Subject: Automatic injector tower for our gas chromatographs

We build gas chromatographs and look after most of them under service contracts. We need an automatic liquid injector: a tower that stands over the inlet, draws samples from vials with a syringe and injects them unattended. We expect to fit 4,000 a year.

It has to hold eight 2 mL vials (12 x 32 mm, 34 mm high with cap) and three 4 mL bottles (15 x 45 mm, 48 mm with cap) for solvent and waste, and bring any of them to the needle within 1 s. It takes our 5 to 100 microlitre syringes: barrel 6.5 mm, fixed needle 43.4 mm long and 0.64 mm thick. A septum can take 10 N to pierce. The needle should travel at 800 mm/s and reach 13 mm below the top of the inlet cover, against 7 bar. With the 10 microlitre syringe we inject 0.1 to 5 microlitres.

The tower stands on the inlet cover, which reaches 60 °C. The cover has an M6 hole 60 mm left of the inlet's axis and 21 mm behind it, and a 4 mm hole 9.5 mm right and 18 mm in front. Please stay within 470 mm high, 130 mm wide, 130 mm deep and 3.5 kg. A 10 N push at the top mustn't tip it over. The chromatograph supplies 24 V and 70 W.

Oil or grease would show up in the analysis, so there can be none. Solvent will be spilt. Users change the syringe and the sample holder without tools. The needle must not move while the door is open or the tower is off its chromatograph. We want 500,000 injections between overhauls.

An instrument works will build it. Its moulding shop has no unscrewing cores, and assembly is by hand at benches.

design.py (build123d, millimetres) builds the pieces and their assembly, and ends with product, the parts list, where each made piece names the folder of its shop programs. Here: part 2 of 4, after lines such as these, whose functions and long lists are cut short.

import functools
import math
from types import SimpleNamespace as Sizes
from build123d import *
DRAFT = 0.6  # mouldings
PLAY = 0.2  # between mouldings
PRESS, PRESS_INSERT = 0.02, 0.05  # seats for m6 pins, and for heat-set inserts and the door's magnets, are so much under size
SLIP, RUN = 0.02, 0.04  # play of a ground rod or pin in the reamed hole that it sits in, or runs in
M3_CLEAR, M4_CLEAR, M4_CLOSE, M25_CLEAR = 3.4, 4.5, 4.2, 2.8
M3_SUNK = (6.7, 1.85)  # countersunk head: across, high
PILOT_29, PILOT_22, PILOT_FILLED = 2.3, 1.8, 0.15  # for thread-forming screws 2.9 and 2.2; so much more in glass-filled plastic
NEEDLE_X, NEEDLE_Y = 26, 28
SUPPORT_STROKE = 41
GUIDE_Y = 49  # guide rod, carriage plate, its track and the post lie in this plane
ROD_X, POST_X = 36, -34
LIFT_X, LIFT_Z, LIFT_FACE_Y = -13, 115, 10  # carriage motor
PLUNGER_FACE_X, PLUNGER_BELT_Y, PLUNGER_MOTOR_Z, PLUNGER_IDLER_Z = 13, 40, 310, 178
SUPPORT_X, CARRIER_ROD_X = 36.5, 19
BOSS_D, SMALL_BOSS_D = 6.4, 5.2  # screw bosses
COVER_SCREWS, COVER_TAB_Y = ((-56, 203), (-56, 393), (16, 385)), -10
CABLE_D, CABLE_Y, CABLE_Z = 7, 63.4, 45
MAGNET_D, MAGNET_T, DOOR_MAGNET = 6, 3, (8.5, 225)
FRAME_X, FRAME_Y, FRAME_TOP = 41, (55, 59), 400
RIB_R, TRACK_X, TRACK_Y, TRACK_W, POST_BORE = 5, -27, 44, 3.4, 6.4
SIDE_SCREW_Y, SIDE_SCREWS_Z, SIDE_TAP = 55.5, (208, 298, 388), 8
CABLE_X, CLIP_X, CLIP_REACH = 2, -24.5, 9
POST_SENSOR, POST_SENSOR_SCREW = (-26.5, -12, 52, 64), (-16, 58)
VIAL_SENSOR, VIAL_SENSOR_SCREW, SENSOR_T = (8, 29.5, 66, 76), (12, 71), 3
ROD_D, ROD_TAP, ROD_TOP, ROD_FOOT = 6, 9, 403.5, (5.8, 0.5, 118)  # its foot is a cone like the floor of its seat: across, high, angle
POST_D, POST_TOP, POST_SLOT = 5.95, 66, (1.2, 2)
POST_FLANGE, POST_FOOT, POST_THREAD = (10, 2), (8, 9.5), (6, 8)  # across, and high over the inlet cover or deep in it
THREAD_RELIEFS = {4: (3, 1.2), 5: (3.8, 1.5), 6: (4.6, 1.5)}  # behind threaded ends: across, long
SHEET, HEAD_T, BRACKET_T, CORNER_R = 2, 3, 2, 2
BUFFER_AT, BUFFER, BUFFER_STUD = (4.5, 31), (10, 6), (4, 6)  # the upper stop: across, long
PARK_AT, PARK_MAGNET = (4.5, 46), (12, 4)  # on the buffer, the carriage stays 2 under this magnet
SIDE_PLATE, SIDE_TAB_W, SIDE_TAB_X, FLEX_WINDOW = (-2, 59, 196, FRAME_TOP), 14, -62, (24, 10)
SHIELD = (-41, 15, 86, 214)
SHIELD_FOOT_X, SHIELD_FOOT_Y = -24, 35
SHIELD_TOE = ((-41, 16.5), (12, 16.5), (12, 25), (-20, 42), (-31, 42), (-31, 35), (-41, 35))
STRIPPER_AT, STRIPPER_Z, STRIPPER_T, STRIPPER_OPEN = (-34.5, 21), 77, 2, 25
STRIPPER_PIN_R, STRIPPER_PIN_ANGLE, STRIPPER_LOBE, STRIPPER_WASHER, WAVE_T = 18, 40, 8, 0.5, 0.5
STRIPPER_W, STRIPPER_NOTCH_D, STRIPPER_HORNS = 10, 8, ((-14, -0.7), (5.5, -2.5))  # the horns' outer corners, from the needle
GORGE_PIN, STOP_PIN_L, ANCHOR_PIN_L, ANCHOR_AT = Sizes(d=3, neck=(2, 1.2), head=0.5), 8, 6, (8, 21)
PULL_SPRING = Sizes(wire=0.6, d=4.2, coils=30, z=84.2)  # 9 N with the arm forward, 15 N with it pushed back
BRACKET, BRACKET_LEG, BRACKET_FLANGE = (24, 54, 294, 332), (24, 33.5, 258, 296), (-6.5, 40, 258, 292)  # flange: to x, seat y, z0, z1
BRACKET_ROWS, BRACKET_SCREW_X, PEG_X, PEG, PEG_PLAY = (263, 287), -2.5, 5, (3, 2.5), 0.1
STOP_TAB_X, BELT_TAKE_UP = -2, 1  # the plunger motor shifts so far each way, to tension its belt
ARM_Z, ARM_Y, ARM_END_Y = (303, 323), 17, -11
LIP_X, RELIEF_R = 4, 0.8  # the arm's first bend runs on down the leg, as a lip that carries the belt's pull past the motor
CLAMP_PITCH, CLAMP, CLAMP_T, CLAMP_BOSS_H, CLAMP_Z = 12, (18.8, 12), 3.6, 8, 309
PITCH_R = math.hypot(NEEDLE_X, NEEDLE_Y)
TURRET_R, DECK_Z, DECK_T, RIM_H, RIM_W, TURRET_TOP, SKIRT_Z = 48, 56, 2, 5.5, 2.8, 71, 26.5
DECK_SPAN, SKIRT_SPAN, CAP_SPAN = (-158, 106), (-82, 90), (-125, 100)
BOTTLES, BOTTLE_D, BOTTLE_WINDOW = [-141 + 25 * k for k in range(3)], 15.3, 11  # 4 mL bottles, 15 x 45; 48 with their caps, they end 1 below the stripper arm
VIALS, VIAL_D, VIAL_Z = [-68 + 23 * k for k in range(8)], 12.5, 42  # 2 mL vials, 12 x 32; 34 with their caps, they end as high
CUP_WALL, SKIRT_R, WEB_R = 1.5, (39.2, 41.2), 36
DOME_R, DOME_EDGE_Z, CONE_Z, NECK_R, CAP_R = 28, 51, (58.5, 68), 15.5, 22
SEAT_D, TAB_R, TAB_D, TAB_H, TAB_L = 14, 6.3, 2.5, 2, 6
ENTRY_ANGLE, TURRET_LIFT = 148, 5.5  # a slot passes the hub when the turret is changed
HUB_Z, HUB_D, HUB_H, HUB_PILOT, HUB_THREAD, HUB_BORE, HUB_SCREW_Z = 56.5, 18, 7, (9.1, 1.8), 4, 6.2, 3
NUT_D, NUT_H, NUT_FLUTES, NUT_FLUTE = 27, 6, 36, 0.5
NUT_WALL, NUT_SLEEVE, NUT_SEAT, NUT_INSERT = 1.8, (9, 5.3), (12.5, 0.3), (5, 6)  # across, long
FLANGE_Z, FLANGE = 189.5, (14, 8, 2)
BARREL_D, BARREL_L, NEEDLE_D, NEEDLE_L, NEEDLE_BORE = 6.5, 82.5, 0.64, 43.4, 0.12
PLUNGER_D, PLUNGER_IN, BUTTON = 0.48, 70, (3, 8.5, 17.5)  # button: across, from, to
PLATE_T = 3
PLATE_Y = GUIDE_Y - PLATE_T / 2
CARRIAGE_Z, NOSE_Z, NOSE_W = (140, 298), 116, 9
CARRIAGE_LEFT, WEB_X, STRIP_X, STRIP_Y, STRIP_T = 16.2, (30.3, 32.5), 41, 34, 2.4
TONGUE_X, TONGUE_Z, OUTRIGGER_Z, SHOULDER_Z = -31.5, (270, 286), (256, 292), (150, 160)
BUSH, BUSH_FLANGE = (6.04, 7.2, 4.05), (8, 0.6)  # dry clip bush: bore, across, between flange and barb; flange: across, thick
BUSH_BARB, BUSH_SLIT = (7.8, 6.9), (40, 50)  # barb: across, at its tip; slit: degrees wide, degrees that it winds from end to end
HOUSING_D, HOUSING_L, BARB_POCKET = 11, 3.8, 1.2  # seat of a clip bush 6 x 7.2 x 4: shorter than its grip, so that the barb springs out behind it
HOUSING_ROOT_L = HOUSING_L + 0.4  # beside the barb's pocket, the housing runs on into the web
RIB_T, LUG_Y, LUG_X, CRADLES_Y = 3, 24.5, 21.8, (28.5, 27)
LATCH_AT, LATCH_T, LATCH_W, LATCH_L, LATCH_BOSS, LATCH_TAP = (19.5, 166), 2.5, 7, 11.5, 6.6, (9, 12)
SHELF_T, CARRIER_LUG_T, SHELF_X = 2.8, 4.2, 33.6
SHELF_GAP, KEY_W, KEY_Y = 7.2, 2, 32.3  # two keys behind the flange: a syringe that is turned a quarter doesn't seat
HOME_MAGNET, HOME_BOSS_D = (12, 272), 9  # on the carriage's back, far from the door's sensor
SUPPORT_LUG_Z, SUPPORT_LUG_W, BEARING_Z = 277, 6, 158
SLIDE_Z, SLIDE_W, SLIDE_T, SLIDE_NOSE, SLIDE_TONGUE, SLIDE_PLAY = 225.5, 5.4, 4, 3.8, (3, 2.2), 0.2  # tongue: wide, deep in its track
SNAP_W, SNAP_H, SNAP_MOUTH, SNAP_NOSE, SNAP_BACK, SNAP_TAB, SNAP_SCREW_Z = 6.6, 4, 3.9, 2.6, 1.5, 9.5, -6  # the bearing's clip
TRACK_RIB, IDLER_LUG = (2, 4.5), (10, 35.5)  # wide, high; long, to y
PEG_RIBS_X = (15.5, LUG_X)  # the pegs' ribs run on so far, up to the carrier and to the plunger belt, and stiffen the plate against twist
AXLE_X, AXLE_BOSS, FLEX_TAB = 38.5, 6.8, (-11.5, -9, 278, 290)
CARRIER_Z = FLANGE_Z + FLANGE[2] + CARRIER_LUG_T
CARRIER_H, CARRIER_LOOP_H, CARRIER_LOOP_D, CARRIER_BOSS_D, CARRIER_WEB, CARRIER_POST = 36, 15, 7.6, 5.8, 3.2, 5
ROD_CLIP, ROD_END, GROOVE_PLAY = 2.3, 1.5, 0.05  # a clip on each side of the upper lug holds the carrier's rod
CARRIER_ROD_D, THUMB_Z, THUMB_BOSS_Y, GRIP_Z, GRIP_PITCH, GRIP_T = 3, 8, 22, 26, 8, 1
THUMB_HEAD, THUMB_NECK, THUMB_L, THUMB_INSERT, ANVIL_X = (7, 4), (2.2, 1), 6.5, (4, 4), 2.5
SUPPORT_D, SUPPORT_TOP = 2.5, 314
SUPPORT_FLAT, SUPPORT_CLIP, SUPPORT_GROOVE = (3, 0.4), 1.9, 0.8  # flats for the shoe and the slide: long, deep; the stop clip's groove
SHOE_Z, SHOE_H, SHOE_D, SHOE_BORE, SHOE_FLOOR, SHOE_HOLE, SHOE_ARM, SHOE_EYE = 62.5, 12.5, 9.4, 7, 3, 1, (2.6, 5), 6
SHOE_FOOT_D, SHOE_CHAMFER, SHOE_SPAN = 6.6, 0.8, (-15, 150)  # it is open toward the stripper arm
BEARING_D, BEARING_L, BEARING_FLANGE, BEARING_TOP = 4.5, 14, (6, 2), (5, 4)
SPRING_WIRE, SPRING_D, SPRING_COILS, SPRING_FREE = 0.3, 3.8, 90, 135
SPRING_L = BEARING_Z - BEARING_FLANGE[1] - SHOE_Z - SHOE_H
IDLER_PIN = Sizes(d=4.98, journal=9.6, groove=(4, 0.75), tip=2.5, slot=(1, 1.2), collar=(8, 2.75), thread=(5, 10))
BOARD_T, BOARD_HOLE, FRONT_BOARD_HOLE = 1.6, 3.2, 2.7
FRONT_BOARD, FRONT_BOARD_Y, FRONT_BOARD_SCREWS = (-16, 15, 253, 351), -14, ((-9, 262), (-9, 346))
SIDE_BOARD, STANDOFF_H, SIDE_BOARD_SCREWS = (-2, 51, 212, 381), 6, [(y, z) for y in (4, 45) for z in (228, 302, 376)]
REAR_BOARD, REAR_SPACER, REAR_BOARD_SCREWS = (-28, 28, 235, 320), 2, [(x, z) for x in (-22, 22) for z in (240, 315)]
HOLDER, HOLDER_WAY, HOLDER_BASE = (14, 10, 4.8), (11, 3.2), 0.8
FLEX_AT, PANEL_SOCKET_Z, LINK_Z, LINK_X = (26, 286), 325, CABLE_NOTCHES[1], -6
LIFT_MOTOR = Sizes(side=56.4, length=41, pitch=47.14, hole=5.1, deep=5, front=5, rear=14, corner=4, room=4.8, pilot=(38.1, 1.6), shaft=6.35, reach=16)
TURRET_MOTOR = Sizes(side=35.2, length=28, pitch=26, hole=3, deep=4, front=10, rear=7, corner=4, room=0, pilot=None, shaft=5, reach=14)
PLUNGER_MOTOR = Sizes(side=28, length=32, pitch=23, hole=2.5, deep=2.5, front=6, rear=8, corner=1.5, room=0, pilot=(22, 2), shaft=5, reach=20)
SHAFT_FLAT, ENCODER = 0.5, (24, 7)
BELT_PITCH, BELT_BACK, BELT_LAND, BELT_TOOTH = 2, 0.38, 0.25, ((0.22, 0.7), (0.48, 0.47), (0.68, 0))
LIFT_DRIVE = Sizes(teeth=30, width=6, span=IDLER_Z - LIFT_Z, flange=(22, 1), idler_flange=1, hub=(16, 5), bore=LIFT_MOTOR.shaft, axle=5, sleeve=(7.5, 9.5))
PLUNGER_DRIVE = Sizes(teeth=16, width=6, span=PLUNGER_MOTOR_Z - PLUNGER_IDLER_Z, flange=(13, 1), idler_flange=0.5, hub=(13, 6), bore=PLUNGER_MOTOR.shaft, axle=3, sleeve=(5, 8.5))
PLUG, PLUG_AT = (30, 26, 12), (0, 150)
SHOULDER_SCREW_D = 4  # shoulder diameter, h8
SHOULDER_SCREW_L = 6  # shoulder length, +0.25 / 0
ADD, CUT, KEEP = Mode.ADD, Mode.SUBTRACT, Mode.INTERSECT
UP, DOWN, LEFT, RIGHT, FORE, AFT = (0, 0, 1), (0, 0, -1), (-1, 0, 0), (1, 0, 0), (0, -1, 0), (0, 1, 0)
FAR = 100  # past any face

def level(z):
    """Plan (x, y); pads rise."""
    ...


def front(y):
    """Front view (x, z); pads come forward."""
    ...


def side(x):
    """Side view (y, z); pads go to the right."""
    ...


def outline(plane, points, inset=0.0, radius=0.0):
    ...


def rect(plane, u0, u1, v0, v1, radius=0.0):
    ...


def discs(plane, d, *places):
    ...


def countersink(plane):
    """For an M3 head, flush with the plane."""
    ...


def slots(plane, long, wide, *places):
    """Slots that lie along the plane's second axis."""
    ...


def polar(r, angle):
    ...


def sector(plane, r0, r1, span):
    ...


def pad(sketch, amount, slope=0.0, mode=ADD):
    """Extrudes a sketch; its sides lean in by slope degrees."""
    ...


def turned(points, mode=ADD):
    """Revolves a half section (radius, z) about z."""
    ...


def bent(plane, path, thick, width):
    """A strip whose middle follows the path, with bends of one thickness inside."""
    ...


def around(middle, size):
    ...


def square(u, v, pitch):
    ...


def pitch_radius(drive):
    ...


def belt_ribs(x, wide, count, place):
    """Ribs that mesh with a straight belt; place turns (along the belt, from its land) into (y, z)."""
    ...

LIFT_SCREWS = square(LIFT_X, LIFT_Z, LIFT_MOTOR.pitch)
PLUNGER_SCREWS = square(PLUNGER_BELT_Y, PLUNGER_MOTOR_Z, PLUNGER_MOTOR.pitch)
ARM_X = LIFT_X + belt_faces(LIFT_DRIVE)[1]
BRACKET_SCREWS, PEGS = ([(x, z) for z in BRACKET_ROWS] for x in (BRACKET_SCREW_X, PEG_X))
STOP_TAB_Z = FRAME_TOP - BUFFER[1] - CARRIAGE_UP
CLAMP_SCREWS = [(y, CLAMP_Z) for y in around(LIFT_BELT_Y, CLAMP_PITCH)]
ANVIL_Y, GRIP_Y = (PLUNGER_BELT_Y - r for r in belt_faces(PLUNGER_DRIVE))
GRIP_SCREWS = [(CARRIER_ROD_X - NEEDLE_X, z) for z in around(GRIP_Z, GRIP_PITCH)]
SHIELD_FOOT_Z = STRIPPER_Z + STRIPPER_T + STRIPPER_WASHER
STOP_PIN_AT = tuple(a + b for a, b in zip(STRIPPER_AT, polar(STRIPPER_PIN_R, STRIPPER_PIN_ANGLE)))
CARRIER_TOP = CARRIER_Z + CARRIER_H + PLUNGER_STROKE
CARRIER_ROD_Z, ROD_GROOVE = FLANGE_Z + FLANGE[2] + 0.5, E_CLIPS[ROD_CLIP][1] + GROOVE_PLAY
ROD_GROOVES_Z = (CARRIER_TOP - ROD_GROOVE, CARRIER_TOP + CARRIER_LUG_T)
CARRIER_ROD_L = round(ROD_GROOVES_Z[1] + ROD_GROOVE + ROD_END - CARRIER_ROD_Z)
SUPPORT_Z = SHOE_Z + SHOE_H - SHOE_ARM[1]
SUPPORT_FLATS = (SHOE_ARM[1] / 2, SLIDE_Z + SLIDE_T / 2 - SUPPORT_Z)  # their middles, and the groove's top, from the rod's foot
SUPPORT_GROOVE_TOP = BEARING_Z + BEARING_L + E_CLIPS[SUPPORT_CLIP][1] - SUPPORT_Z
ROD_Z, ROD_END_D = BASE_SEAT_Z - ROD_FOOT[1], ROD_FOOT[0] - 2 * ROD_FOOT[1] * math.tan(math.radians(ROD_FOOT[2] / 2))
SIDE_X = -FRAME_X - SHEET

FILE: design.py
def make_side_plate():
    """Carries the driver board, and the front cover on its two tabs."""
    x, y = SIDE_X + SHEET / 2, COVER_TAB_Y + SHEET / 2
    with BuildPart() as plate:
        pad(rect(side(SIDE_X), *SIDE_PLATE), SHEET)
        for _, z in COVER_SCREWS[:2]:
            bent(level(z - SIDE_TAB_W / 2), [(x, SIDE_PLATE[0] + 5), (x, y), (SIDE_TAB_X, y)], SHEET, SIDE_TAB_W)
        pad(discs(front(COVER_TAB_Y), M3_CLEAR, *COVER_SCREWS[:2]), -SHEET, mode=CUT)
        pad(discs(side(SIDE_X), M3_CLEAR, *[(SIDE_SCREW_Y, z) for z in SIDE_SCREWS_Z]), SHEET, mode=CUT)
        pad(discs(side(SIDE_X), 4.2, *SIDE_BOARD_SCREWS), SHEET, mode=CUT)
        pad(rect(side(SIDE_X), *around(FLEX_AT[0], FLEX_WINDOW[0]), *around(FLEX_AT[1], FLEX_WINDOW[1]), CORNER_R), SHEET, mode=CUT)
    return plate.part


def make_shield():
    """Hides the carriage motor and the cable loop, centres on the motor, and carries the stripper arm on its foot; the slot's ends stop the arm."""
    y, z = LIFT_FACE_Y - SHEET / 2, SHIELD_FOOT_Z + SHEET / 2
    start, short = STRIPPER_PIN_ANGLE, math.degrees(PLAY / STRIPPER_PIN_R)
    with BuildSketch(level(SHIELD_FOOT_Z)) as slot:
        with Locations(STRIPPER_AT):
            SlotArc(Edge.make_circle(STRIPPER_PIN_R, start_angle=start + short, end_angle=start + STRIPPER_OPEN - short), GORGE_PIN.d + 2 * PLAY)
    with BuildPart() as shield:
        pad(rect(front(LIFT_FACE_Y), *SHIELD), SHEET)
        bent(side(SHIELD[0]), [(y, SHIELD[2] + 5), (y, z), (SHIELD_FOOT_Y - CORNER_R, z)], SHEET, SHIELD_FOOT_X - SHIELD[0])
        pad(outline(level(SHIELD_FOOT_Z), SHIELD_TOE, radius=CORNER_R), SHEET)
        pad(discs(front(LIFT_FACE_Y), LIFT_MOTOR.pilot[0] + 0.2, (LIFT_X, LIFT_Z)), SHEET, mode=CUT)
        pad(discs(front(LIFT_FACE_Y), M4_CLOSE, *LIFT_SCREWS), SHEET, mode=CUT)
        pad(discs(level(SHIELD_FOOT_Z), 3.1, STRIPPER_AT), SHEET, mode=CUT)
        pad(discs(level(SHIELD_FOOT_Z), GORGE_PIN.d - PRESS, ANCHOR_AT), SHEET, mode=CUT)
        extrude(slot.sketch, SHEET, dir=UP, mode=CUT)
    return shield.part


def make_stripper_arm():
    """Its tip reaches round the front of the barrel, 1 over the rim of the vial's cap, and holds it down as the needle comes out."""
    x, y, half = NEEDLE_X - STRIPPER_AT[0], NEEDLE_Y - STRIPPER_AT[1], STRIPPER_W / 2
    (left, left_y), (right, right_y) = ((x + u, y + v) for u, v in STRIPPER_HORNS)
    lobe = Plane(origin=(0, 0, 0), x_dir=(*polar(1, STRIPPER_PIN_ANGLE), 0))
    with BuildPart() as arm:
        pad(outline(level(0), [(-half, -half), (right - half, -half), (right, 0), (right, right_y), (x, right_y), (x, left_y), (left, left_y), (left - half, half), (-half, half)], radius=0.8), STRIPPER_T)
        pad(rect(lobe, 0, STRIPPER_PIN_R + STRIPPER_LOBE / 2, *around(0, STRIPPER_LOBE), STRIPPER_LOBE / 2 - 0.5), STRIPPER_T)
        pad(discs(level(0), STRIPPER_NOTCH_D, (x, y)), STRIPPER_T, mode=CUT)
        pad(discs(level(0), 3), STRIPPER_T, mode=CUT)
        pad(discs(lobe, GORGE_PIN.d - PRESS, (STRIPPER_PIN_R, 0)), STRIPPER_T, mode=CUT)
    return arm.part


def make_guide_rod():
    """It is screwed down on the floor of its seat in the base, and passes through the head plate."""
    r, long, (cone, high, _) = (ROD_D - SLIP) / 2, ROD_TOP - ROD_Z, ROD_FOOT
    with BuildPart() as rod:
        turned([(0, ROD_TAP), (1.5, ROD_TAP), (1.5, 0), (ROD_END_D / 2, 0), (cone / 2, high), (r, high + 1), (r, long - 0.5), (r - 0.5, long), (0, long)])
    return rod.part


def threaded_end(z, long, way, d):
    """Half section of a threaded end from its shoulder at z: relief, thread and chamfer."""
    neck, relief = THREAD_RELIEFS[d]
    return [(neck / 2, z), (neck / 2, z + way * relief), (d / 2, z + way * relief), (d / 2, z + way * (long - 0.5)), (d / 2 - 0.5, z + way * long), (0, z + way * long)]


def make_mounting_post():
    """Screws into an M6 hole of the chromatograph's inlet cover, down to its flange; the tower is lowered over it."""
    r, (flange, low), (foot, high), (thread, deep) = POST_D / 2, POST_FLANGE, POST_FOOT, POST_THREAD
    with BuildPart() as post:
        turned([(0, POST_TOP), (r - 0.8, POST_TOP), (r, POST_TOP - 0.8), (r, high), (foot / 2, high), (foot / 2, low), (flange / 2, low), (flange / 2, 0), *threaded_end(0, deep, -1, thread)])
        pad(rect(level(POST_TOP), -POST_D, POST_D, *around(0, POST_SLOT[0])), -POST_SLOT[1], mode=CUT)
    return post.part


def make_idler_pin():
    p, r = IDLER_PIN, IDLER_PIN.d / 2
    z = p.collar[1] + p.journal
    end = z + p.groove[1] + p.tip
    with BuildPart() as pin:
        turned([(0, end), (r - 0.4, end), (r, end - 0.4), (r, z + p.groove[1]), (p.groove[0] / 2, z + p.groove[1]), (p.groove[0] / 2, z), (r, z), (r, p.collar[1]), (p.collar[0] / 2, p.collar[1]), (p.collar[0] / 2, 0), *threaded_end(0, p.thread[1], -1, p.thread[0])])
        pad(rect(level(end), -p.d, p.d, *around(0, p.slot[0])), -p.slot[1], mode=CUT)  # a driver holds it while the belt is tensioned
    return pin.part


# ---------------------------------------------------------------- turret
def stations(angles):
    return [polar(PITCH_R, a) for a in angles]


@functools.cache
def turret_pockets():
    with BuildPart() as pockets:
        pad(discs(level(SKIRT_Z + CUP_WALL), BOTTLE_D - 0.25, *stations(BOTTLES)), DECK_Z - SKIRT_Z - CUP_WALL, -0.5)
        pad(discs(level(VIAL_Z), VIAL_D - 0.2, *stations(VIALS)), DECK_Z - VIAL_Z, -0.5)
    return pockets.part


@functools.cache
def turret_room():
    """The hollow of the dome."""
    with BuildPart() as room:
        turned([(0, DOME_EDGE_Z), (DOME_R - DECK_T + 0.15, DOME_EDGE_Z), (DOME_R - DECK_T, CONE_Z[0] - 1), (NECK_R - DECK_T + 0.2, CONE_Z[1] - 1), (NECK_R - DECK_T + 0.1, TURRET_TOP - DECK_T), (0, TURRET_TOP - DECK_T)])
        pad(sector(level(CONE_Z[0]), SEAT_D / 2 + 3, CAP_R - DECK_T + 0.2, (CAP_SPAN[0] + 7, CAP_SPAN[1] - 7)), TURRET_TOP - DECK_T - CONE_Z[0], 1)
    return room.part


@functools.cache
def turret_entry():
    """With the turret lifted off its seat, the hub and its stud pass out through this slot."""
    plan = Plane(origin=(0, 0, DOME_EDGE_Z), x_dir=(*polar(1, ENTRY_ANGLE), 0))
    with BuildPart() as slot:
        for wide, top in ((HUB_D, HUB_Z + HUB_H + TAB_H), (HUB_THREAD, TURRET_TOP)):
            pad(rect(plan, 0, DOME_R + 3, *around(0, wide + 1)), top + 0.3 - TURRET_LIFT - DOME_EDGE_Z, 1)
    return slot.part


def make_turret():
    """Eight vials and three bottles; the open sector lets the syringe down to the inlet."""
    under, seat, cup_z = DECK_Z - DECK_T, HUB_Z + HUB_H, VIAL_Z - CUP_WALL
    with BuildPart() as bottles:
        for angle in BOTTLES:
            pad(discs(level(under), BOTTLE_D + 2 * CUP_WALL + 0.4, polar(PITCH_R, angle)), SKIRT_Z - under, 0.5)
        with BuildPart(mode=Mode.PRIVATE) as windows:
            for angle in BOTTLES:
                pad(rect(Plane(origin=(0, 0, DECK_Z - RIM_H), x_dir=(*polar(1, angle), 0)), PITCH_R, FAR, *around(0, BOTTLE_WINDOW)), SKIRT_Z - DECK_Z + RIM_H, -DRAFT)
            pad(discs(level(SKIRT_Z), BOTTLE_D - 0.25, *stations(BOTTLES)), CUP_WALL, mode=CUT)
        add(windows.part, mode=CUT)
    with BuildPart() as turret:
        turned([(0, DOME_EDGE_Z), (DOME_R - 0.1, DOME_EDGE_Z), (DOME_R, DECK_Z), (DOME_R - 0.1, CONE_Z[0]), (NECK_R + 0.1, CONE_Z[1]), (NECK_R, TURRET_TOP), (0, TURRET_TOP)])
        pad(sector(level(CONE_Z[0]), SEAT_D / 2, CAP_R + 0.2, CAP_SPAN), TURRET_TOP - CONE_Z[0], 1)
        pad(sector(level(DECK_Z), DOME_R - 1, TURRET_R, DECK_SPAN), -DECK_T, 1)
        pad(sector(level(DECK_Z), TURRET_R - RIM_W, TURRET_R, DECK_SPAN), -RIM_H, 1)
        for angle in VIALS:
            pad(discs(level(under), VIAL_D + 2 * CUP_WALL + 0.3, polar(PITCH_R, angle)), cup_z - under, DRAFT)
        pad(sector(level(under), WEB_R, SKIRT_R[1], SKIRT_SPAN), cup_z - under, DRAFT)
        pad(sector(level(under), *SKIRT_R, SKIRT_SPAN), SKIRT_Z - under, DRAFT)
        add(bottles.part)
        add([turret_pockets(), turret_room()], mode=CUT)
        pad(discs(level(TURRET_TOP - DECK_T), SEAT_D), seat - TURRET_TOP + DECK_T, 1)
        pad(discs(level(TURRET_TOP), HUB_PILOT[0] + 0.05), seat - TURRET_TOP, -0.5, CUT)
        add(turret_entry(), mode=CUT)
        pad(rect(level(seat), 0, SEAT_D, *around(0, TAB_D + 0.1)), TAB_H + 0.4, mode=CUT)
    return turret.part


def make_turret_nut():
    """It clamps with its seat, straight over the turret's boss and the hub; its rim stays clear."""
    r, (sleeve, long), (seat, rim) = NUT_D / 2, NUT_SLEEVE, NUT_SEAT
    with BuildPart() as nut:
        flutes = [polar(r - depth, (k + share) * 360 / NUT_FLUTES) for k in range(NUT_FLUTES) for share, depth in ((0, 0), (0.45, 0), (0.72, NUT_FLUTE))]
        pad(outline(level(rim), flutes), NUT_H - rim, 1)
        pad(discs(level(rim), NUT_D - 2 * NUT_WALL - NUT_FLUTE), NUT_H - NUT_WALL - rim, 1, CUT)
        pad(discs(level(NUT_H - NUT_WALL), seat), NUT_WALL - NUT_H, 1)
        pad(discs(level(NUT_H - NUT_WALL), sleeve + 0.1), NUT_WALL - NUT_H - long, 0.5)
        pad(discs(level(-long), NUT_INSERT[0] - PRESS_INSERT), NUT_INSERT[1], mode=CUT)
        pad(discs(level(NUT_INSERT[1] - long), HUB_THREAD + 0.5), NUT_H + long - NUT_INSERT[1], 1, CUT)
    return nut.part


def make_turret_hub():
    r, (pilot, high) = HUB_D / 2, HUB_PILOT
    bore = TURRET_MOTOR.shaft / 2 + 0.01
    with BuildPart() as hub:
        turned([(0, HUB_BORE), (bore, HUB_BORE), (bore, 0), (r - 0.4, 0), (r, 0.4), (r, HUB_H - 0.4), (r - 0.4, HUB_H), (pilot / 2, HUB_H), (pilot / 2, HUB_H + high - 0.4), (pilot / 2 - 0.4, HUB_H + high), *threaded_end(HUB_H + high, TURRET_TOP - HUB_Z - HUB_H - high, 1, HUB_THREAD)])
        pad(discs(level(HUB_H), TAB_D - PRESS, (TAB_R, 0)), -HUB_H, mode=CUT)
        pad(discs(side(0), 3, (0, HUB_SCREW_Z)), -HUB_D, mode=CUT)
    return hub.part


# ---------------------------------------------------------------- carriage
ROOM_Z = (CARRIAGE_Z[0] + HOUSING_L, CARRIAGE_Z[1] - HOUSING_L)  # the housings' inner faces
STRIP_Z = (ROOM_Z[0] + 0.25, ROOM_Z[1] - 0.25)
LATCH_Y = NEEDLE_Y - BARREL_D / 2
SNAP_SCREW, SNAP_BOSS_H = (SUPPORT_X, BEARING_Z + SNAP_SCREW_Z), 3.2


def behind_strip():
    """Room for the guide rod, between the two bush housings."""
    y = GUIDE_Y + HOUSING_D / 2 + 0.5
    with BuildPart() as room:
        pad(rect(front(y), WEB_X[1] - 0.05, FAR, *ROOM_Z), y - STRIP_Y - STRIP_T, 0.5)
        for z in (ROOM_Z[0], ROOM_Z[1] - BARB_POCKET):  # for the bushes' barbs
            pad(rect(front(y), ROD_X - BUSH_FLANGE[0] / 2 - 0.3, ROD_X, z, z + BARB_POCKET), y - GUIDE_Y + BUSH_FLANGE[0] / 2, 0.5)
    return room.part

def carriage_moulding():
    back, nose = PLATE_Y + PLATE_T, around(NEEDLE_X, NOSE_W)
    slot = (FLANGE_Z + 0.1, FLANGE_Z + FLANGE[2])
    rib = lambda x, z, y, root=PLATE_Y: pad(rect(front(root), *x, *z), root - y, 0.5)
    with BuildPart() as carriage:
        pad(outline(front(back), [(nose[0], NOSE_Z), (nose[1], NOSE_Z), (nose[1], CARRIAGE_Z[0]), (WEB_X[1], CARRIAGE_Z[0]), (WEB_X[1], CARRIAGE_Z[1]), (WEB_X[0], CARRIAGE_Z[1]), (WEB_X[0] - 6, OUTRIGGER_Z[1]), (-10, OUTRIGGER_Z[1]), (TONGUE_X, TONGUE_Z[1]),
                                  (TONGUE_X, TONGUE_Z[0]), (-2, OUTRIGGER_Z[0]), (CARRIAGE_LEFT, OUTRIGGER_Z[0]), (CARRIAGE_LEFT, SHOULDER_Z[1] - 1), (nose[0], SHOULDER_Z[0])]), PLATE_T)
        # the web steps forward to a strip in front of the guide rod, with a bush housing at each end
        pad(rect(front(back), WEB_X[0], STRIP_X, *STRIP_Z), back - STRIP_Y, 0.5)
        for z, way in zip(CARRIAGE_Z, (1, -1)):
            pad(discs(level(z), HOUSING_D, (ROD_X, GUIDE_Y)), way * HOUSING_ROOT_L)
            pad(discs(level(z), BUSH[1], (ROD_X, GUIDE_Y)), way * HOUSING_ROOT_L, mode=CUT)
        # the syringe's flange lies on two shelves, in front of two keys
        gap = around(NEEDLE_X, SHELF_GAP)
        for shelf, key in (((CARRIAGE_LEFT, gap[0]), (gap[0] - KEY_W, gap[0])), ((gap[1], SHELF_X), (gap[1], gap[1] + KEY_W))):
            rib(shelf, (slot[0] - SHELF_T, slot[0]), LUG_Y)
            rib(key, (slot[0] - 1, slot[1] + 1), KEY_Y)
        add(behind_strip(), mode=CUT)  # it leaves HOUSING_L of each housing under the bush's barb
        rib((TRACK_X + 3, BRACKET_FLANGE[0]), around(sum(TONGUE_Z) / 2 - 3, 2), PLATE_Y - 5)
        rib(FLEX_TAB[:2], FLEX_TAB[2:], FLEX_AT[0] - HOLDER[0] / 2 - 0.5)  # the flat cable is held here
        # spine and two cradles for the barrel
        rib(around(NEEDLE_X, RIB_T), (NOSE_Z, LATCH_AT[1]), NEEDLE_Y + BARREL_D / 2 + 0.5)
        for z, y in zip((NOSE_Z + RIB_T / 2, LATCH_AT[1]), CRADLES_Y):
            rib(nose, around(z, RIB_T), y)
        with BuildSketch(level(NOSE_Z)) as cradle:
            with Locations((NEEDLE_X, NEEDLE_Y)):
                Circle(BARREL_D / 2 + 0.03)
                Rectangle(BARREL_D + 0.06, BARREL_D, align=(Align.CENTER, Align.MAX))
        pad(cradle.sketch, LATCH_AT[1] + RIB_T - NOSE_Z, mode=CUT)
        # latch: its boss, and a rail that stops it shut and open
        pad(discs(front(PLATE_Y), LATCH_BOSS, LATCH_AT), PLATE_Y - LATCH_Y, 0.5)
        rail = LATCH_AT[1] - LATCH_W / 2 + 0.15
        rib((CARRIAGE_LEFT, LATCH_AT[0] + 3.1), (rail - 2.4, rail), LATCH_Y - LATCH_T)
        rib((CARRIAGE_LEFT + 0.1, LATCH_AT[0] + 3), (rail - 1, LATCH_AT[1] - 1.3), LATCH_Y)
        pad(discs(front(LATCH_Y), 2.4, LATCH_AT), -LATCH_TAP[1], 0.5, CUT)
        pad(discs(front(back), 3.4, LATCH_AT), back - LATCH_Y - LATCH_TAP[1], 0.5, CUT)
        # shelves over the flange; the left one seats the carrier's rod
        left = (CARRIAGE_LEFT, LUG_X)
        rib(left, (slot[1], slot[1] + CARRIER_LUG_T), LUG_Y)
        rib((WEB_X[0] + 0.2, SHELF_X), (FLANGE_Z + FLANGE[2] + 0.12, FLANGE_Z + FLANGE[2] + SHELF_T), LUG_Y, STRIP_Y)
        rib(left, (CARRIER_TOP, CARRIER_TOP + CARRIER_LUG_T), LUG_Y)
        rib(around(CARRIER_ROD_X, TRACK_RIB[0]), (CARRIER_Z - 1, CARRIER_TOP + 1), PLATE_Y - TRACK_RIB[1])
        # idler of the plunger belt
        rib((LUG_X - RIB_T, LUG_X), around(PLUNGER_IDLER_Z, IDLER_LUG[0]), IDLER_LUG[1])
        rib((WEB_X[0] + 1, AXLE_X), around(PLUNGER_IDLER_Z, AXLE_BOSS), PLUNGER_BELT_Y + AXLE_BOSS / 2, STRIP_Y + STRIP_T)
        # needle support: the guide of its rod, the track of its slide, and a ledge and a boss for its clip
        rib(around(SUPPORT_X, SUPPORT_LUG_W), around(SUPPORT_LUG_Z, RIB_T), LUG_Y + 0.3, STRIP_Y)
        pad(rect(front(STRIP_Y), *around(SUPPORT_X, SLIDE_TONGUE[0] + SLIDE_PLAY), SLIDE_Z - 1, SLIDE_Z + SLIDE_T + SUPPORT_STROKE + 1), -STRIP_T, 0.5, CUT)
        rib(around(SUPPORT_X, SNAP_W), (BEARING_Z + SNAP_H, BEARING_Z + SNAP_H + 2), STRIP_Y - 2, STRIP_Y)
        pad(discs(front(STRIP_Y + STRIP_T), SMALL_BOSS_D, SNAP_SCREW), -SNAP_BOSS_H, 0.5)
        pad(discs(front(STRIP_Y), PILOT_22 + PILOT_FILLED, SNAP_SCREW), -STRIP_T - SNAP_BOSS_H, 0.5, CUT)
        # the motor bracket is screwed to two bosses; two pegs take the drive's force
        pad(discs(front(PLATE_Y), BOSS_D + 0.4, *BRACKET_SCREWS), PLATE_Y - BRACKET_FLANGE[1], DRAFT)
        for x, z in zip(PEG_RIBS_X, BRACKET_ROWS):
            rib((BRACKET_SCREW_X, x), around(z, PEG[0] + 0.8), BRACKET_FLANGE[1])
        pad(discs(front(BRACKET_FLANGE[1]), PEG[0], *PEGS), PEG[1], 0.5)
        pad(discs(front(back), PILOT_29 + PILOT_FILLED + 0.1, *BRACKET_SCREWS), back - BRACKET_FLANGE[1], 0.5, CUT)
        # seat of the home magnet
        pad(discs(front(back), HOME_BOSS_D, HOME_MAGNET), -MAGNET_T, 1)
        pad(discs(front(back), MAGNET_D + 0.05, HOME_MAGNET), -MAGNET_T, mode=CUT)
    return carriage.part


def make_carriage():
    with BuildPart() as carriage:
        add(carriage_moulding())
        pad(discs(front(LATCH_Y), 2.5, LATCH_AT), -LATCH_TAP[1], mode=CUT)
        pad(discs(front(LATCH_Y), 3, LATCH_AT), -LATCH_TAP[0], mode=CUT)
        pad(discs(level(FLANGE_Z + 1), CARRIER_ROD_D, (CARRIER_ROD_X, NEEDLE_Y)), CARRIAGE_Z[1] - FLANGE_Z, mode=CUT)
        pad(discs(side(NEEDLE_X), PLUNGER_DRIVE.axle, (PLUNGER_BELT_Y, PLUNGER_IDLER_Z)), AXLE_X - NEEDLE_X, mode=CUT)
        pad(discs(side(NEEDLE_X), PLUNGER_DRIVE.axle + 0.05, (PLUNGER_BELT_Y, PLUNGER_IDLER_Z)), CARRIAGE_LEFT - NEEDLE_X, mode=CUT)
        pad(discs(level(SUPPORT_LUG_Z - RIB_T), SUPPORT_D + 0.2, (SUPPORT_X, NEEDLE_Y)), 2 * RIB_T, mode=CUT)
    return carriage.part


def make_motor_bracket():
    """Carries the plunger motor; its arm reaches forward to the carriage belt, and its top tab meets the buffer and faces the parking magnet."""
    x, (end, seat, z0, z1) = PLUNGER_FACE_X + BRACKET_T / 2, BRACKET_FLANGE
    with BuildPart() as bracket:
        pad(rect(side(PLUNGER_FACE_X), *BRACKET), BRACKET_T)
        pad(rect(side(PLUNGER_FACE_X), *BRACKET_LEG), BRACKET_T)
        bent(level(z0), [(x, BRACKET_LEG[0]), (x, seat - BRACKET_T / 2), (end, seat - BRACKET_T / 2)], BRACKET_T, z1 - z0)
        bent(level(ARM_Z[0]), [(x, BRACKET[0] + 1), (x, ARM_Y), (ARM_X + BRACKET_T / 2, ARM_Y), (ARM_X + BRACKET_T / 2, ARM_END_Y)], BRACKET_T, ARM_Z[1] - ARM_Z[0])
        bent(level(z0), [(x, BRACKET[0] + 1), (x, ARM_Y), (LIP_X, ARM_Y)], BRACKET_T, ARM_Z[0] - z0)
        fillet(bracket.edges().filter_by(Axis.Y).sort_by_distance((LIP_X, ARM_Y, ARM_Z[0]))[0], CORNER_R)
        fillet(bracket.edges().filter_by(Axis.X).sort_by_distance((x, BRACKET_LEG[1], (z1 + BRACKET[2]) / 2))[:2], RELIEF_R)
        bent(front(BRACKET[1]), [(x, BRACKET[3] - 1), (x, STOP_TAB_Z - BRACKET_T / 2), (STOP_TAB_X, STOP_TAB_Z - BRACKET_T / 2)], BRACKET_T, BRACKET[1] - BRACKET[0])
        for d, places in ((PLUNGER_MOTOR.pilot[0] + 0.2, [(PLUNGER_BELT_Y, PLUNGER_MOTOR_Z)]), (M25_CLEAR, PLUNGER_SCREWS)):
            pad(slots(side(PLUNGER_FACE_X), d + 2 * BELT_TAKE_UP, d, *places), BRACKET_T, mode=CUT)
        pad(discs(front(seat), 3.2, *BRACKET_SCREWS), BRACKET_T, mode=CUT)
        pad(discs(front(seat), PEG[0] + PEG_PLAY, PEGS[0]), BRACKET_T, mode=CUT)
        pad(slots(front(seat), PEG[0] + 0.6, PEG[0] + PEG_PLAY, PEGS[1]), BRACKET_T, mode=CUT)
        pad(discs(side(ARM_X), 3.2, *CLAMP_SCREWS), BRACKET_T, mode=CUT)
    return bracket.part


def clamp_channel():
    with BuildPart() as channel:
        pad(rect(level(0), *around(0, LIFT_DRIVE.width + 0.6), *around(0, CLAMP[1] + 2)), BELT_BACK + BELT_LAND + BELT_TOOTH[0][1] + 0.05, 2)
    return channel.part


def make_belt_clamp():
    """Seats on the bracket's arm on both sides of the belt, and meshes with its teeth."""
    screws = [(x, 0) for x in around(0, CLAMP_PITCH)]
    with BuildPart() as clamp:
        pad(rect(level(0), *around(0, CLAMP[0]), *around(0, CLAMP[1]), CORNER_R), CLAMP_T, 1)
        pad(discs(level(CLAMP_T), BOSS_D, *screws), CLAMP_BOSS_H - CLAMP_T, 1)
        add(clamp_channel(), mode=CUT)
        belt_ribs(-LIFT_DRIVE.width / 2 - 1, LIFT_DRIVE.width + 2, 5, lambda along, depth: (along, BELT_BACK + BELT_LAND + depth))
        pad(discs(level(0), PILOT_29 + PILOT_FILLED + 0.1, *screws), CLAMP_BOSS_H, 0.5, CUT)
    return clamp.part


def carrier_moulding():
    """Runs on its rod, with a fork on the carriage's rib. The loop takes the plunger's button, on the origin."""
    x, anvil = CARRIER_ROD_X - NEEDLE_X, ANVIL_Y - NEEDLE_Y
    fork = (PLATE_Y - TRACK_RIB[1] - NEEDLE_Y - 0.4, PLATE_Y - NEEDLE_Y - 0.6)
    with BuildPart() as carrier:
        pad(discs(level(0), CARRIER_BOSS_D, (x, 0)), CARRIER_LOOP_H, 0.5)
        pad(discs(level(0), CARRIER_LOOP_D), CARRIER_LOOP_H, 0.5)
        pad(rect(level(0), x, 0, -1.4, 1.4), CARRIER_LOOP_H, 0.5)
        pad(rect(level(0), *around(0, CARRIER_LOOP_D - 0.2), THUMB_BOSS_Y - NEEDLE_Y, 0), CARRIER_LOOP_H - 2, 0.5)
        pad(rect(level(0), *around(x, CARRIER_WEB), 0, anvil + 1), CARRIER_LOOP_H, 0.5)
        pad(rect(level(0), *around(x, CARRIER_POST), GRIP_Y - NEEDLE_Y - 0.1, fork[0]), CARRIER_H, 0.5)
        pad(rect(level(0), x, ANVIL_X, anvil, anvil + 3), CARRIER_H, 0.5)
        middle = PLUNGER_IDLER_Z + BELT_PITCH * round((CARRIER_Z + GRIP_Z - PLUNGER_IDLER_Z) / BELT_PITCH) - CARRIER_Z
        belt_ribs(x, ANVIL_X - 0.4 - x, 5, lambda along, depth: (anvil - BELT_TOOTH[0][1] + depth, middle + along))
        pad(rect(level(0), *around(x, CARRIER_BOSS_D), fork[0] - 2, fork[1]), CARRIER_LOOP_H, 0.5)
        pad(rect(level(0), *around(x, TRACK_RIB[0] + 0.15), fork[0], FAR), CARRIER_LOOP_H, -0.5, CUT)
        pad(discs(level(0), CARRIER_ROD_D - 0.1, (x, 0)), CARRIER_LOOP_H, 0.5, CUT)
        pad(discs(level(0), BUTTON[0] + 0.25), FLANGE_Z + BUTTON[2] - CARRIER_Z, 0.5, CUT)
        pad(slots(level(0), 5.5, 2, (x, anvil + 3)), CARRIER_LOOP_H - 1, 1, CUT)
    return carrier.part


def make_plunger_carrier():
    with BuildPart() as carrier:
        add(carrier_moulding())
        pad(discs(level(0), CARRIER_ROD_D + 0.05, (CARRIER_ROD_X - NEEDLE_X, 0)), CARRIER_LOOP_H, mode=CUT)
        pad(discs(front(-1), THUMB_INSERT[0] - PRESS_INSERT, (0, THUMB_Z)), 10, mode=CUT)
        pad(discs(front(GRIP_Y - NEEDLE_Y - 1), PILOT_22, *GRIP_SCREWS), -10, mode=CUT)
    return carrier.part


def make_belt_grip():
    """Keeps the plunger belt's teeth in the ribs of the carrier's anvil."""
    with BuildPart() as grip:
        pad(rect(level(0), GRIP_SCREWS[0][0] - 2.7, 3.2, *around(GRIP_Z, GRIP_PITCH + 6), 1), GRIP_T)
        pad(discs(level(0), 2.4, *GRIP_SCREWS), GRIP_T, mode=CUT)
    return grip.part


def make_thumb_screw():
    (head, high), (neck, long) = THUMB_HEAD, THUMB_NECK
    with BuildPart() as screw:
        turned([(0, high), (head / 2 - 0.4, high), (head / 2, high - 0.4), (head / 2, 0), (neck / 2, 0), (neck / 2, -long), (1.5, -long), (1.5, 0.4 - THUMB_L), (1.1, -THUMB_L), (0, -THUMB_L)])
    return screw.part


def make_syringe_latch():
    with BuildPart() as latch:
        pad(discs(level(0), LATCH_W), SHOULDER_SCREW_L - WAVE_T)
        pad(rect(level(0), 0, LATCH_L, *around(0, LATCH_W)), LATCH_T)
        fillet(latch.edges().filter_by(Axis.Z).group_by(Axis.X)[-1], 1.5)
        pad(rect(level(LATCH_T), LATCH_L - 2.3, LATCH_L - 0.5, -2, 2), 2.8, 2)  # finger tab
        pad(discs(level(0), SHOULDER_SCREW_D + PLAY), SHOULDER_SCREW_L, mode=CUT)
    return latch.part


def shoe_cup():
    """Room for the barrel's end, and the needle's guide."""
    with BuildPart() as cup:
        pad(discs(level(SHOE_H), SHOE_BORE), SHOE_FLOOR - SHOE_H, DRAFT)
        turned([(0, 0), (SHOE_HOLE / 2, 0), (SHOE_HOLE / 2, SHOE_FLOOR - 1.2), (1.5, SHOE_FLOOR), (0, SHOE_FLOOR)])
    return cup.part


def make_needle_shoe():
    """Lands on the cap or over the inlet and guides the needle; the barrel's end sinks into it. It is moulded on its rod."""
    x, (wide, high), r = SUPPORT_X - NEEDLE_X, SHOE_ARM, SHOE_FOOT_D / 2
    with BuildPart() as shoe:
        turned([(0, 0), (r - SHOE_CHAMFER, 0), (r - 0.05, SHOE_CHAMFER), (r, SHOE_FLOOR), (0, SHOE_FLOOR)])
        pad(sector(level(SHOE_H), r / 2, SHOE_D / 2, SHOE_SPAN), -SHOE_H, DRAFT)
        pad(rect(level(SHOE_H), r, x, *around(0, wide)), -high, 1)
        pad(discs(level(SHOE_H), SHOE_EYE, (x, 0)), -high - 1.5, 1)
        add([shoe_cup(), make_support_rod().moved(Pos(x, 0, SHOE_H - high))], mode=CUT)
    return shoe.part


def wire_rod(d, long):
    with BuildPart() as rod:
        pad(discs(level(0), d), long)
        chamfer(rod.edges().filter_by(GeomType.CIRCLE), 0.12 * d)
    return rod.part


@functools.cache
def make_support_rod():
    """Two flats in one plane clock the shoe and the slide; the groove takes the clip that stops it on its bearing."""
    d, (long, deep) = SUPPORT_D - RUN, SUPPORT_FLAT
    with BuildPart() as rod:
        add(wire_rod(d, SUPPORT_TOP - SUPPORT_Z))
        add(ring(SUPPORT_CLIP, 2 * d, SUPPORT_GROOVE).moved(Pos(0, 0, SUPPORT_GROOVE_TOP - SUPPORT_GROOVE)), mode=CUT)
        for z in SUPPORT_FLATS:
            pad(rect(front(deep - d / 2), -d, d, *around(z, long)), d, mode=CUT)
    return rod.part


def make_carrier_rod():
    with BuildPart() as rod:
        add(wire_rod(CARRIER_ROD_D - SLIP, CARRIER_ROD_L))
        for z in ROD_GROOVES_Z:
            add(ring(ROD_CLIP, 2 * CARRIER_ROD_D, ROD_GROOVE).moved(Pos(0, 0, z - CARRIER_ROD_Z)), mode=CUT)
    return rod.part


def make_support_bearing():
    r, bore, (flange, high), top, step = BEARING_D / 2, SUPPORT_D / 2, BEARING_FLANGE, BEARING_TOP[0] / 2, BEARING_L - BEARING_TOP[1]
    with BuildPart() as bearing:
        turned([(bore, -high), (flange / 2, -high), (flange / 2, 0), (r, 0), (r, SNAP_H + PLAY), (flange / 2, SNAP_H + PLAY), (flange / 2, step), (top, step), (top, BEARING_L - 0.2), (top - 0.2, BEARING_L), (bore, BEARING_L)])
    return bearing.part


def clip_moulding():
    """The bearing's neck snaps in between two arms, so that the needle support comes out by hand."""
    back, mouth = STRIP_Y - NEEDLE_Y, SNAP_MOUTH / 2
    with BuildPart() as clip:
        pad(rect(level(0), *around(0, SNAP_W), -SNAP_NOSE, back), SNAP_H, 0.5)
        pad(rect(level(0), *around(0, SNAP_W), back - SNAP_BACK, back), -SNAP_TAB, 0.5)
        pad(slots(level(0), 2 * (back - SNAP_BACK), SNAP_MOUTH, (0, 0)), SNAP_H, -0.5, CUT)
        pad(discs(level(0), BEARING_D), SNAP_H, -0.5, CUT)
        pad(outline(level(0), [(-mouth, 1.1 - SNAP_NOSE), (-mouth - 0.7, -SNAP_NOSE), (mouth + 0.7, -SNAP_NOSE), (mouth, 1.1 - SNAP_NOSE)]), SNAP_H, -0.5, CUT)
    return clip.part


def make_support_clip():
    with BuildPart() as clip:
        add(clip_moulding())
        pad(discs(front(0), 2.4, (0, SNAP_SCREW_Z)), NEEDLE_Y - STRIP_Y, mode=CUT)
    return clip.part


def make_support_slide():
    """Its tongue runs in the carriage's track, and keeps the shoe from swinging round the rod."""
    back, (wide, deep) = STRIP_Y - NEEDLE_Y, SLIDE_TONGUE
    with BuildPart() as slide:
        pad(rect(level(0), *around(0, SLIDE_W), -SLIDE_NOSE, back - 0.5, 1), SLIDE_T)
        pad(rect(level(0), *around(0, wide), 0, back + deep, 0.5), SLIDE_T)
        pad(discs(level(0), SUPPORT_D), SLIDE_T, mode=CUT)
        pad(discs(front(0), 2, (0, SLIDE_T / 2)), SLIDE_NOSE, mode=CUT)
    return slide.part


def make_support_spring():
    return ring(SPRING_D - 2 * SPRING_WIRE, SPRING_D, SPRING_L)


# ---------------------------------------------------------------- boards
def board(size, screws, hole=BOARD_HOLE):
    with BuildPart() as plate:
        pad(rect(level(0), *size, 1.5), BOARD_T)
        pad(discs(level(0), hole, *screws), BOARD_T, mode=CUT)
    return plate.part


def flipped(size, screws):
    """The side and rear boards are seen from their parts' side, where the tower's y or x runs the other way."""
    return (-size[1], -size[0], *size[2:]), [(-u, v) for u, v in screws]


def make_front_board():
    return board(FRONT_BOARD, FRONT_BOARD_SCREWS, FRONT_BOARD_HOLE)


def make_side_board():
    return board(*flipped(SIDE_BOARD, SIDE_BOARD_SCREWS))


def make_rear_board():
    return board(*flipped(REAR_BOARD, REAR_BOARD_SCREWS))


# ---------------------------------------------------------------- bought units
def motor_block(m, top, tall):
    """A length of a stepper's body, with room in the corners where screws pass."""
    with BuildPart() as block:
        pad(rect(level(top), *around(0, m.side), *around(0, m.side)), -tall)
        chamfer(block.edges().filter_by(Axis.Z), m.corner)
        if m.room and top < 0:
            for x, y in square(0, 0, m.pitch + 2 * m.room):
                pad(rect(level(top), *around(x, 4 * m.room), *around(y, 4 * m.room), m.room), -tall, mode=CUT)
    return block.part


def make_motor_caps(m, tapped_behind=False):
    with BuildPart() as caps:
        add([motor_block(m, 0, m.front), motor_block(m, m.rear - m.length, m.rear)])
        if m.pilot:
            pad(discs(level(0), m.pilot[0]), m.pilot[1])
        pad(discs(level(1 - m.length), m.shaft + 0.1), m.length + 5, mode=CUT)
        pad(discs(level(-m.length if tapped_behind else -m.deep), m.hole, *square(0, 0, m.pitch)), m.deep, mode=CUT)
    return caps.part


def make_motor_stator(m):
    with BuildPart() as stator:
        add(motor_block(m, -m.front, m.length - m.front - m.rear))
        pad(discs(level(0), 0.55 * m.side + 0.4), -m.length, mode=CUT)
    return stator.part


def make_motor_rotor(m):
    with BuildPart() as rotor:
        pad(discs(level(1.2 - m.length), m.shaft), m.length + m.reach - 1.2)
        chamfer(rotor.edges().group_by(Axis.Z)[-1], 0.3)
        pad(discs(level(-m.front - 0.2), 0.55 * m.side), m.front + m.rear - m.length + 0.4)
        pad(rect(level(2.5), m.shaft / 2 - SHAFT_FLAT, m.shaft, -m.shaft, m.shaft), m.reach, mode=CUT)
    return rotor.part


def make_encoder():
    """Optical kit encoder of 500 lines, 2,000 counts and one index pulse a turn, with its plug's housing toward +y."""
    d, high = ENCODER
    with BuildPart() as encoder:
        pad(discs(level(0), d), high)
        pad(rect(level(1), -5, 5, 0, d / 2 + 1.5), high - 2)
        pad(discs(level(0), 6), high, mode=CUT)
    return encoder.part


def toothed_wheel(drive, bore, flange):
    """GT2 teeth between two flanges, centred on z = 0."""
    face, r = drive.width + 1, pitch_radius(drive) - BELT_LAND
    with BuildSketch(level(-face / 2)) as teeth:
        Circle(r)
        with PolarLocations(r, drive.teeth, start_angle=90 + 180 / drive.teeth):
            Polygon((0.3, 0.76), (-0.5, 0.56), (-0.78, 0.28), (-0.78, -0.28), (-0.5, -0.56), (0.3, -0.76), align=None, mode=CUT)
    with BuildPart() as wheel:
        extrude(teeth.sketch, face)
        for z in (-face / 2 - flange, face / 2):
            pad(discs(level(z), drive.flange[0]), flange)
        pad(discs(level(-face), bore), 2 * face, mode=CUT)
    return wheel.part


def pulley_screw_z(drive):
    return -(drive.width + 1) / 2 - drive.flange[1] - drive.hub[1] / 2


def make_pulley(drive):
    z = pulley_screw_z(drive)
    with BuildPart() as pulley:
        add(toothed_wheel(drive, drive.bore, drive.flange[1]))
        add(ring(drive.bore, *drive.hub).moved(Pos(0, 0, z - drive.hub[1] / 2)))
        pad(discs(side(0), 3, (0, z)), drive.hub[0], mode=CUT)
        pad(discs(front(0), 3, (0, z)), -drive.hub[0], mode=CUT)
    return pulley.part


def make_idler(drive):
    return toothed_wheel(drive, drive.sleeve[0] + 0.06, drive.idler_flange)


def make_idler_race(drive):
    """The inner rings of the idler's two ball bearings."""
    with BuildPart() as race:
        add(ring(drive.axle, *drive.sleeve).moved(Pos(0, 0, -drive.sleeve[1] / 2)))
    return race.part


def make_belt(drive):
    """Endless GT2 belt round two equal pulleys, at the origin and along x."""
    r, span = pitch_radius(drive), drive.span

    def place(s, h):
        half, rest = divmod(s, span + math.pi * r)
        turn = max(rest - span, 0) / r
        x, y = min(rest, span) + (r + h) * math.sin(turn), (r + h) * math.cos(turn)
        return (span - x, -y) if half else (x, y)

    flank = [(u, -BELT_LAND - depth) for u, depth in BELT_TOOTH]
    tooth = [(-u, h) for u, h in flank[::-1]] + flank
    inside = [place((k + 0.5) * BELT_PITCH + u, h) for k in range(2 * span // BELT_PITCH + drive.teeth) for u, h in tooth]
    with BuildSketch() as back:
        with Locations((span / 2, 0)):
            SlotCenterToCenter(span, 2 * (r + BELT_BACK))
    with BuildPart() as belt:
        extrude(Face(back.wire(), [Wire.make_polygon(inside)]), drive.width / 2, dir=UP, both=True)
    return belt.part


def make_syringe_barrel():
    with BuildPart() as barrel:
        r = BARREL_D / 2
        turned([(0, 0), (r, 0), (r, 1.5 - BARREL_L), (r - 1, -BARREL_L), (0, -BARREL_L)])
        pad(rect(level(0), *around(0, FLANGE[0]), *around(0, FLANGE[1]), 2), FLANGE[2])
        pad(discs(level(FLANGE[2]), PLUNGER_D + 0.04), -BARREL_L - FLANGE[2], mode=CUT)
        pad(discs(level(-BARREL_L), NEEDLE_D), BARREL_L - PLUNGER_IN, mode=CUT)
    return barrel.part


def make_syringe_needle():
    return ring(NEEDLE_BORE, NEEDLE_D, NEEDLE_L + BARREL_L - PLUNGER_IN)


def make_syringe_plunger():
    d, low, high = BUTTON
    with BuildPart() as plunger:
        turned([(0, -PLUNGER_IN), (PLUNGER_D / 2, -PLUNGER_IN), (PLUNGER_D / 2, low), (d / 2, low), (d / 2, high - 0.4), (d / 2 - 0.4, high), (0, high)])
    return plunger.part


def make_post_sensor():
    """Reflective sensor; it looks at the post through the slot of the track."""
    with BuildPart() as sensor:
        pad(rect(front(FRAME_Y[0]), *POST_SENSOR, 1), SENSOR_T)
        pad(rect(front(FRAME_Y[0]), POST_SENSOR[0], POST_SENSOR[0] + 6, *POST_SENSOR[2:], 1), FRAME_Y[0] - GUIDE_Y + 2)
        pad(discs(front(FRAME_Y[0]), M3_CLEAR, POST_SENSOR_SCREW), SENSOR_T, mode=CUT)
    return sensor.part


def make_vial_sensor():
    """Reflective sensor; with the carriage up, it looks at the cap that stands under the needle."""
    with BuildPart() as sensor:
        pad(rect(front(FRAME_Y[0]), *VIAL_SENSOR, 1), SENSOR_T)
        pad(discs(front(FRAME_Y[0]), M3_CLEAR, VIAL_SENSOR_SCREW), SENSOR_T, mode=CUT)
        pad(discs(front(FRAME_Y[0] - SENSOR_T), 2.4, *[(x, VIAL_SENSOR[3] - 2.5) for x in around(NEEDLE_X, 3)]), -0.5, mode=CUT)
    return sensor.part


def make_buffer():
    with BuildPart() as buffer:
        r, high = BUFFER[0] / 2, BUFFER[1]
        turned([(0, high), (r - 1, high), (r, high - 1), (r, 0), *shank(*BUFFER_STUD)])
    return buffer.part


def make_parking_magnet():
    with BuildPart() as magnet:
        add(ring(M3_CLEAR, *PARK_MAGNET))
        countersink(level(PARK_MAGNET[1]))
    return magnet.part


def make_stripper_spring():
    """Close-wound, with a full loop at each end; the loops hang in the necks of the two pins, at z = 0 and further along z."""
    s, span = PULL_SPRING, math.dist(STOP_PIN_AT, ANCHOR_AT)
    mean, shift = s.d - s.wire, (s.d - 2 * s.wire - GORGE_PIN.neck[0]) / 2
    with BuildPart() as spring:
        for z in (shift, span - shift):
            with Locations(Plane(origin=(0, 0, z), z_dir=RIGHT)):
                Torus(mean / 2, s.wire / 2)
        add(ring(s.d - 2 * s.wire, s.d, span - 2 * shift - mean).moved(Pos(0, 0, shift + mean / 2)))
        for z in (shift + mean / 2, span - shift - mean / 2):
            pad(rect(level(z - s.wire / 3), *around(0, mean), *around(0, s.wire / 2)), 2 * s.wire / 3)
    return spring.part


def make_cable_clip():
    r, t, wide = CABLE_D / 2, 0.6, 10
    with BuildPart() as clip:
        pad(discs(level(-wide / 2), 2 * (r + t), (0, r + t)), wide)
        pad(rect(level(-wide / 2), 0, CLIP_REACH + 5, 0, 2 * t), wide)
        pad(discs(level(-wide / 2), 2 * r, (0, r + t)), wide, mode=CUT)
        pad(discs(front(0), M4_CLEAR, (CLIP_REACH, 0)), -2 * t, mode=CUT)
    return clip.part


def make_cable_holder():
    """Stuck on with its base; the cable runs along y, and goes in through the gap in its bridge."""
    (wide, long, high), (way, room) = HOLDER, HOLDER_WAY
    with BuildPart() as holder:
        pad(rect(level(0), *around(0, wide), *around(0, long)), high)
        pad(rect(level(HOLDER_BASE), *around(0, way), *around(0, long)), room, mode=CUT)
        pad(rect(level(HOLDER_BASE), way / 2 - 0.6, way / 2, *around(0, long)), high, mode=CUT)
    return holder.part


def make_clip_bush():
    """Its slanted slit closes until the barb passes the housing's bore; the guide rod then keeps it open, held between flange and barb."""
    (bore, d, long), (flange, thick), (barb, tip), (wide, wind) = BUSH, BUSH_FLANGE, BUSH_BARB, BUSH_SLIT
    with BuildPart() as bush:
        turned([(bore / 2, -thick), (flange / 2, -thick), (flange / 2, 0), (d / 2, 0), (d / 2, long), (barb / 2, long), (tip / 2, long + thick), (bore / 2, long + thick)])
        slit = sector(level(-thick), bore / 4, flange, around(-wind / 2, wide))
        add(Solid.extrude_linear_with_rotation(slit.face(), (0, 0, -thick), (0, 0, long + 2 * thick), wind), mode=CUT)
    return bush.part


def make_plug():
    """Latching multi-pin plug; the cable enters at the origin."""
    long, wide, high = PLUG
    with BuildPart() as plug:
        pad(rect(front(0), *around(0, wide - 3), *around(0, high - 3), 1), -long)
        for k in range(3):
            pad(rect(front(3.5 * k), *around(0, wide), *around(0, high), 1), -1.8)
        pad(outline(side(-3), [(long - 2, high / 2 - 2), (long - 2, high / 2), (13, high / 2 + 3), (13, high / 2 + 1.5), (long - 8, high / 2 - 0.5), (long - 8, high / 2 - 2)]), 6)
        pad(rect(front(long), *around(0, wide - 6), *around(0, high - 6)), 7, mode=CUT)
    return plug.part


# ---------------------------------------------------------------- standard parts
def ring(bore, d, high):
    with BuildPart() as part:
        pad(discs(level(0), d), high)
        if bore:
            pad(discs(level(0), bore), high, mode=CUT)
    return part.part


def hexagon(z, across):
    with BuildSketch(level(z)) as sketch:
        RegularPolygon(across / 2, 6, major_radius=False)
    return sketch.sketch


def shank(d, long, point=0.12):
    return [(d / 2, 0), (d / 2, point * d - long), (d * (0.38 if point < 0.5 else 0.1), -long), (0, -long)]

def make_cap_screw(d, long):
    head, key = {3: (5.5, 2.5), 4: (7, 3)}[d]
    with BuildPart() as screw:
        turned([(0, d), (head / 2 - 0.1 * d, d), (head / 2, 0.9 * d), (head / 2, 0), *shank(d, long)])
        pad(hexagon(d, key), -0.55 * d, mode=CUT)
    return screw.part


def make_pan_screw(d, long, point=0.12):
    head, high = {2.2: (4.2, 1.8), 2.9: (5.5, 2.4), 3: (5.6, 2.4), 4: (8, 3.1)}[d]
    with BuildPart() as screw:
        turned([(0, high), (0.3 * head, high), (0.44 * head, 0.78 * high), (head / 2, 0.45 * high), (head / 2, 0), *shank(d, long, point)])
        for long_way in ((0.5 * head, 0.12 * head), (0.12 * head, 0.5 * head)):
            pad(rect(level(high), *around(0, long_way[0]), *around(0, long_way[1])), -0.55 * high, mode=CUT)
    return screw.part


def make_button_screw(d, long):
    head, high, key = {2.5: (4.7, 1.4, 1.5), 3: (5.7, 1.65, 2)}[d]
    with BuildPart() as screw:
        turned([(0, high), (0.2 * head, high), (0.46 * head, 0.4 * high), (head / 2, 0.15 * high), (head / 2, 0), *shank(d, long)])
        pad(hexagon(high, key), -0.6 * high, mode=CUT)
    return screw.part


def make_sunk_screw(long):
    head, high = M3_SUNK
    with BuildPart() as screw:
        turned([(0, 0), (head / 2, 0), (1.5, -high), *shank(3, long)[1:]])
        pad(hexagon(0, 2), -1.3, mode=CUT)
    return screw.part


def make_set_screw(d, long):
    with BuildPart() as screw:
        turned([(0, 0), *shank(d, long)])
        pad(hexagon(0, d / 2), -d / 2, mode=CUT)
    return screw.part
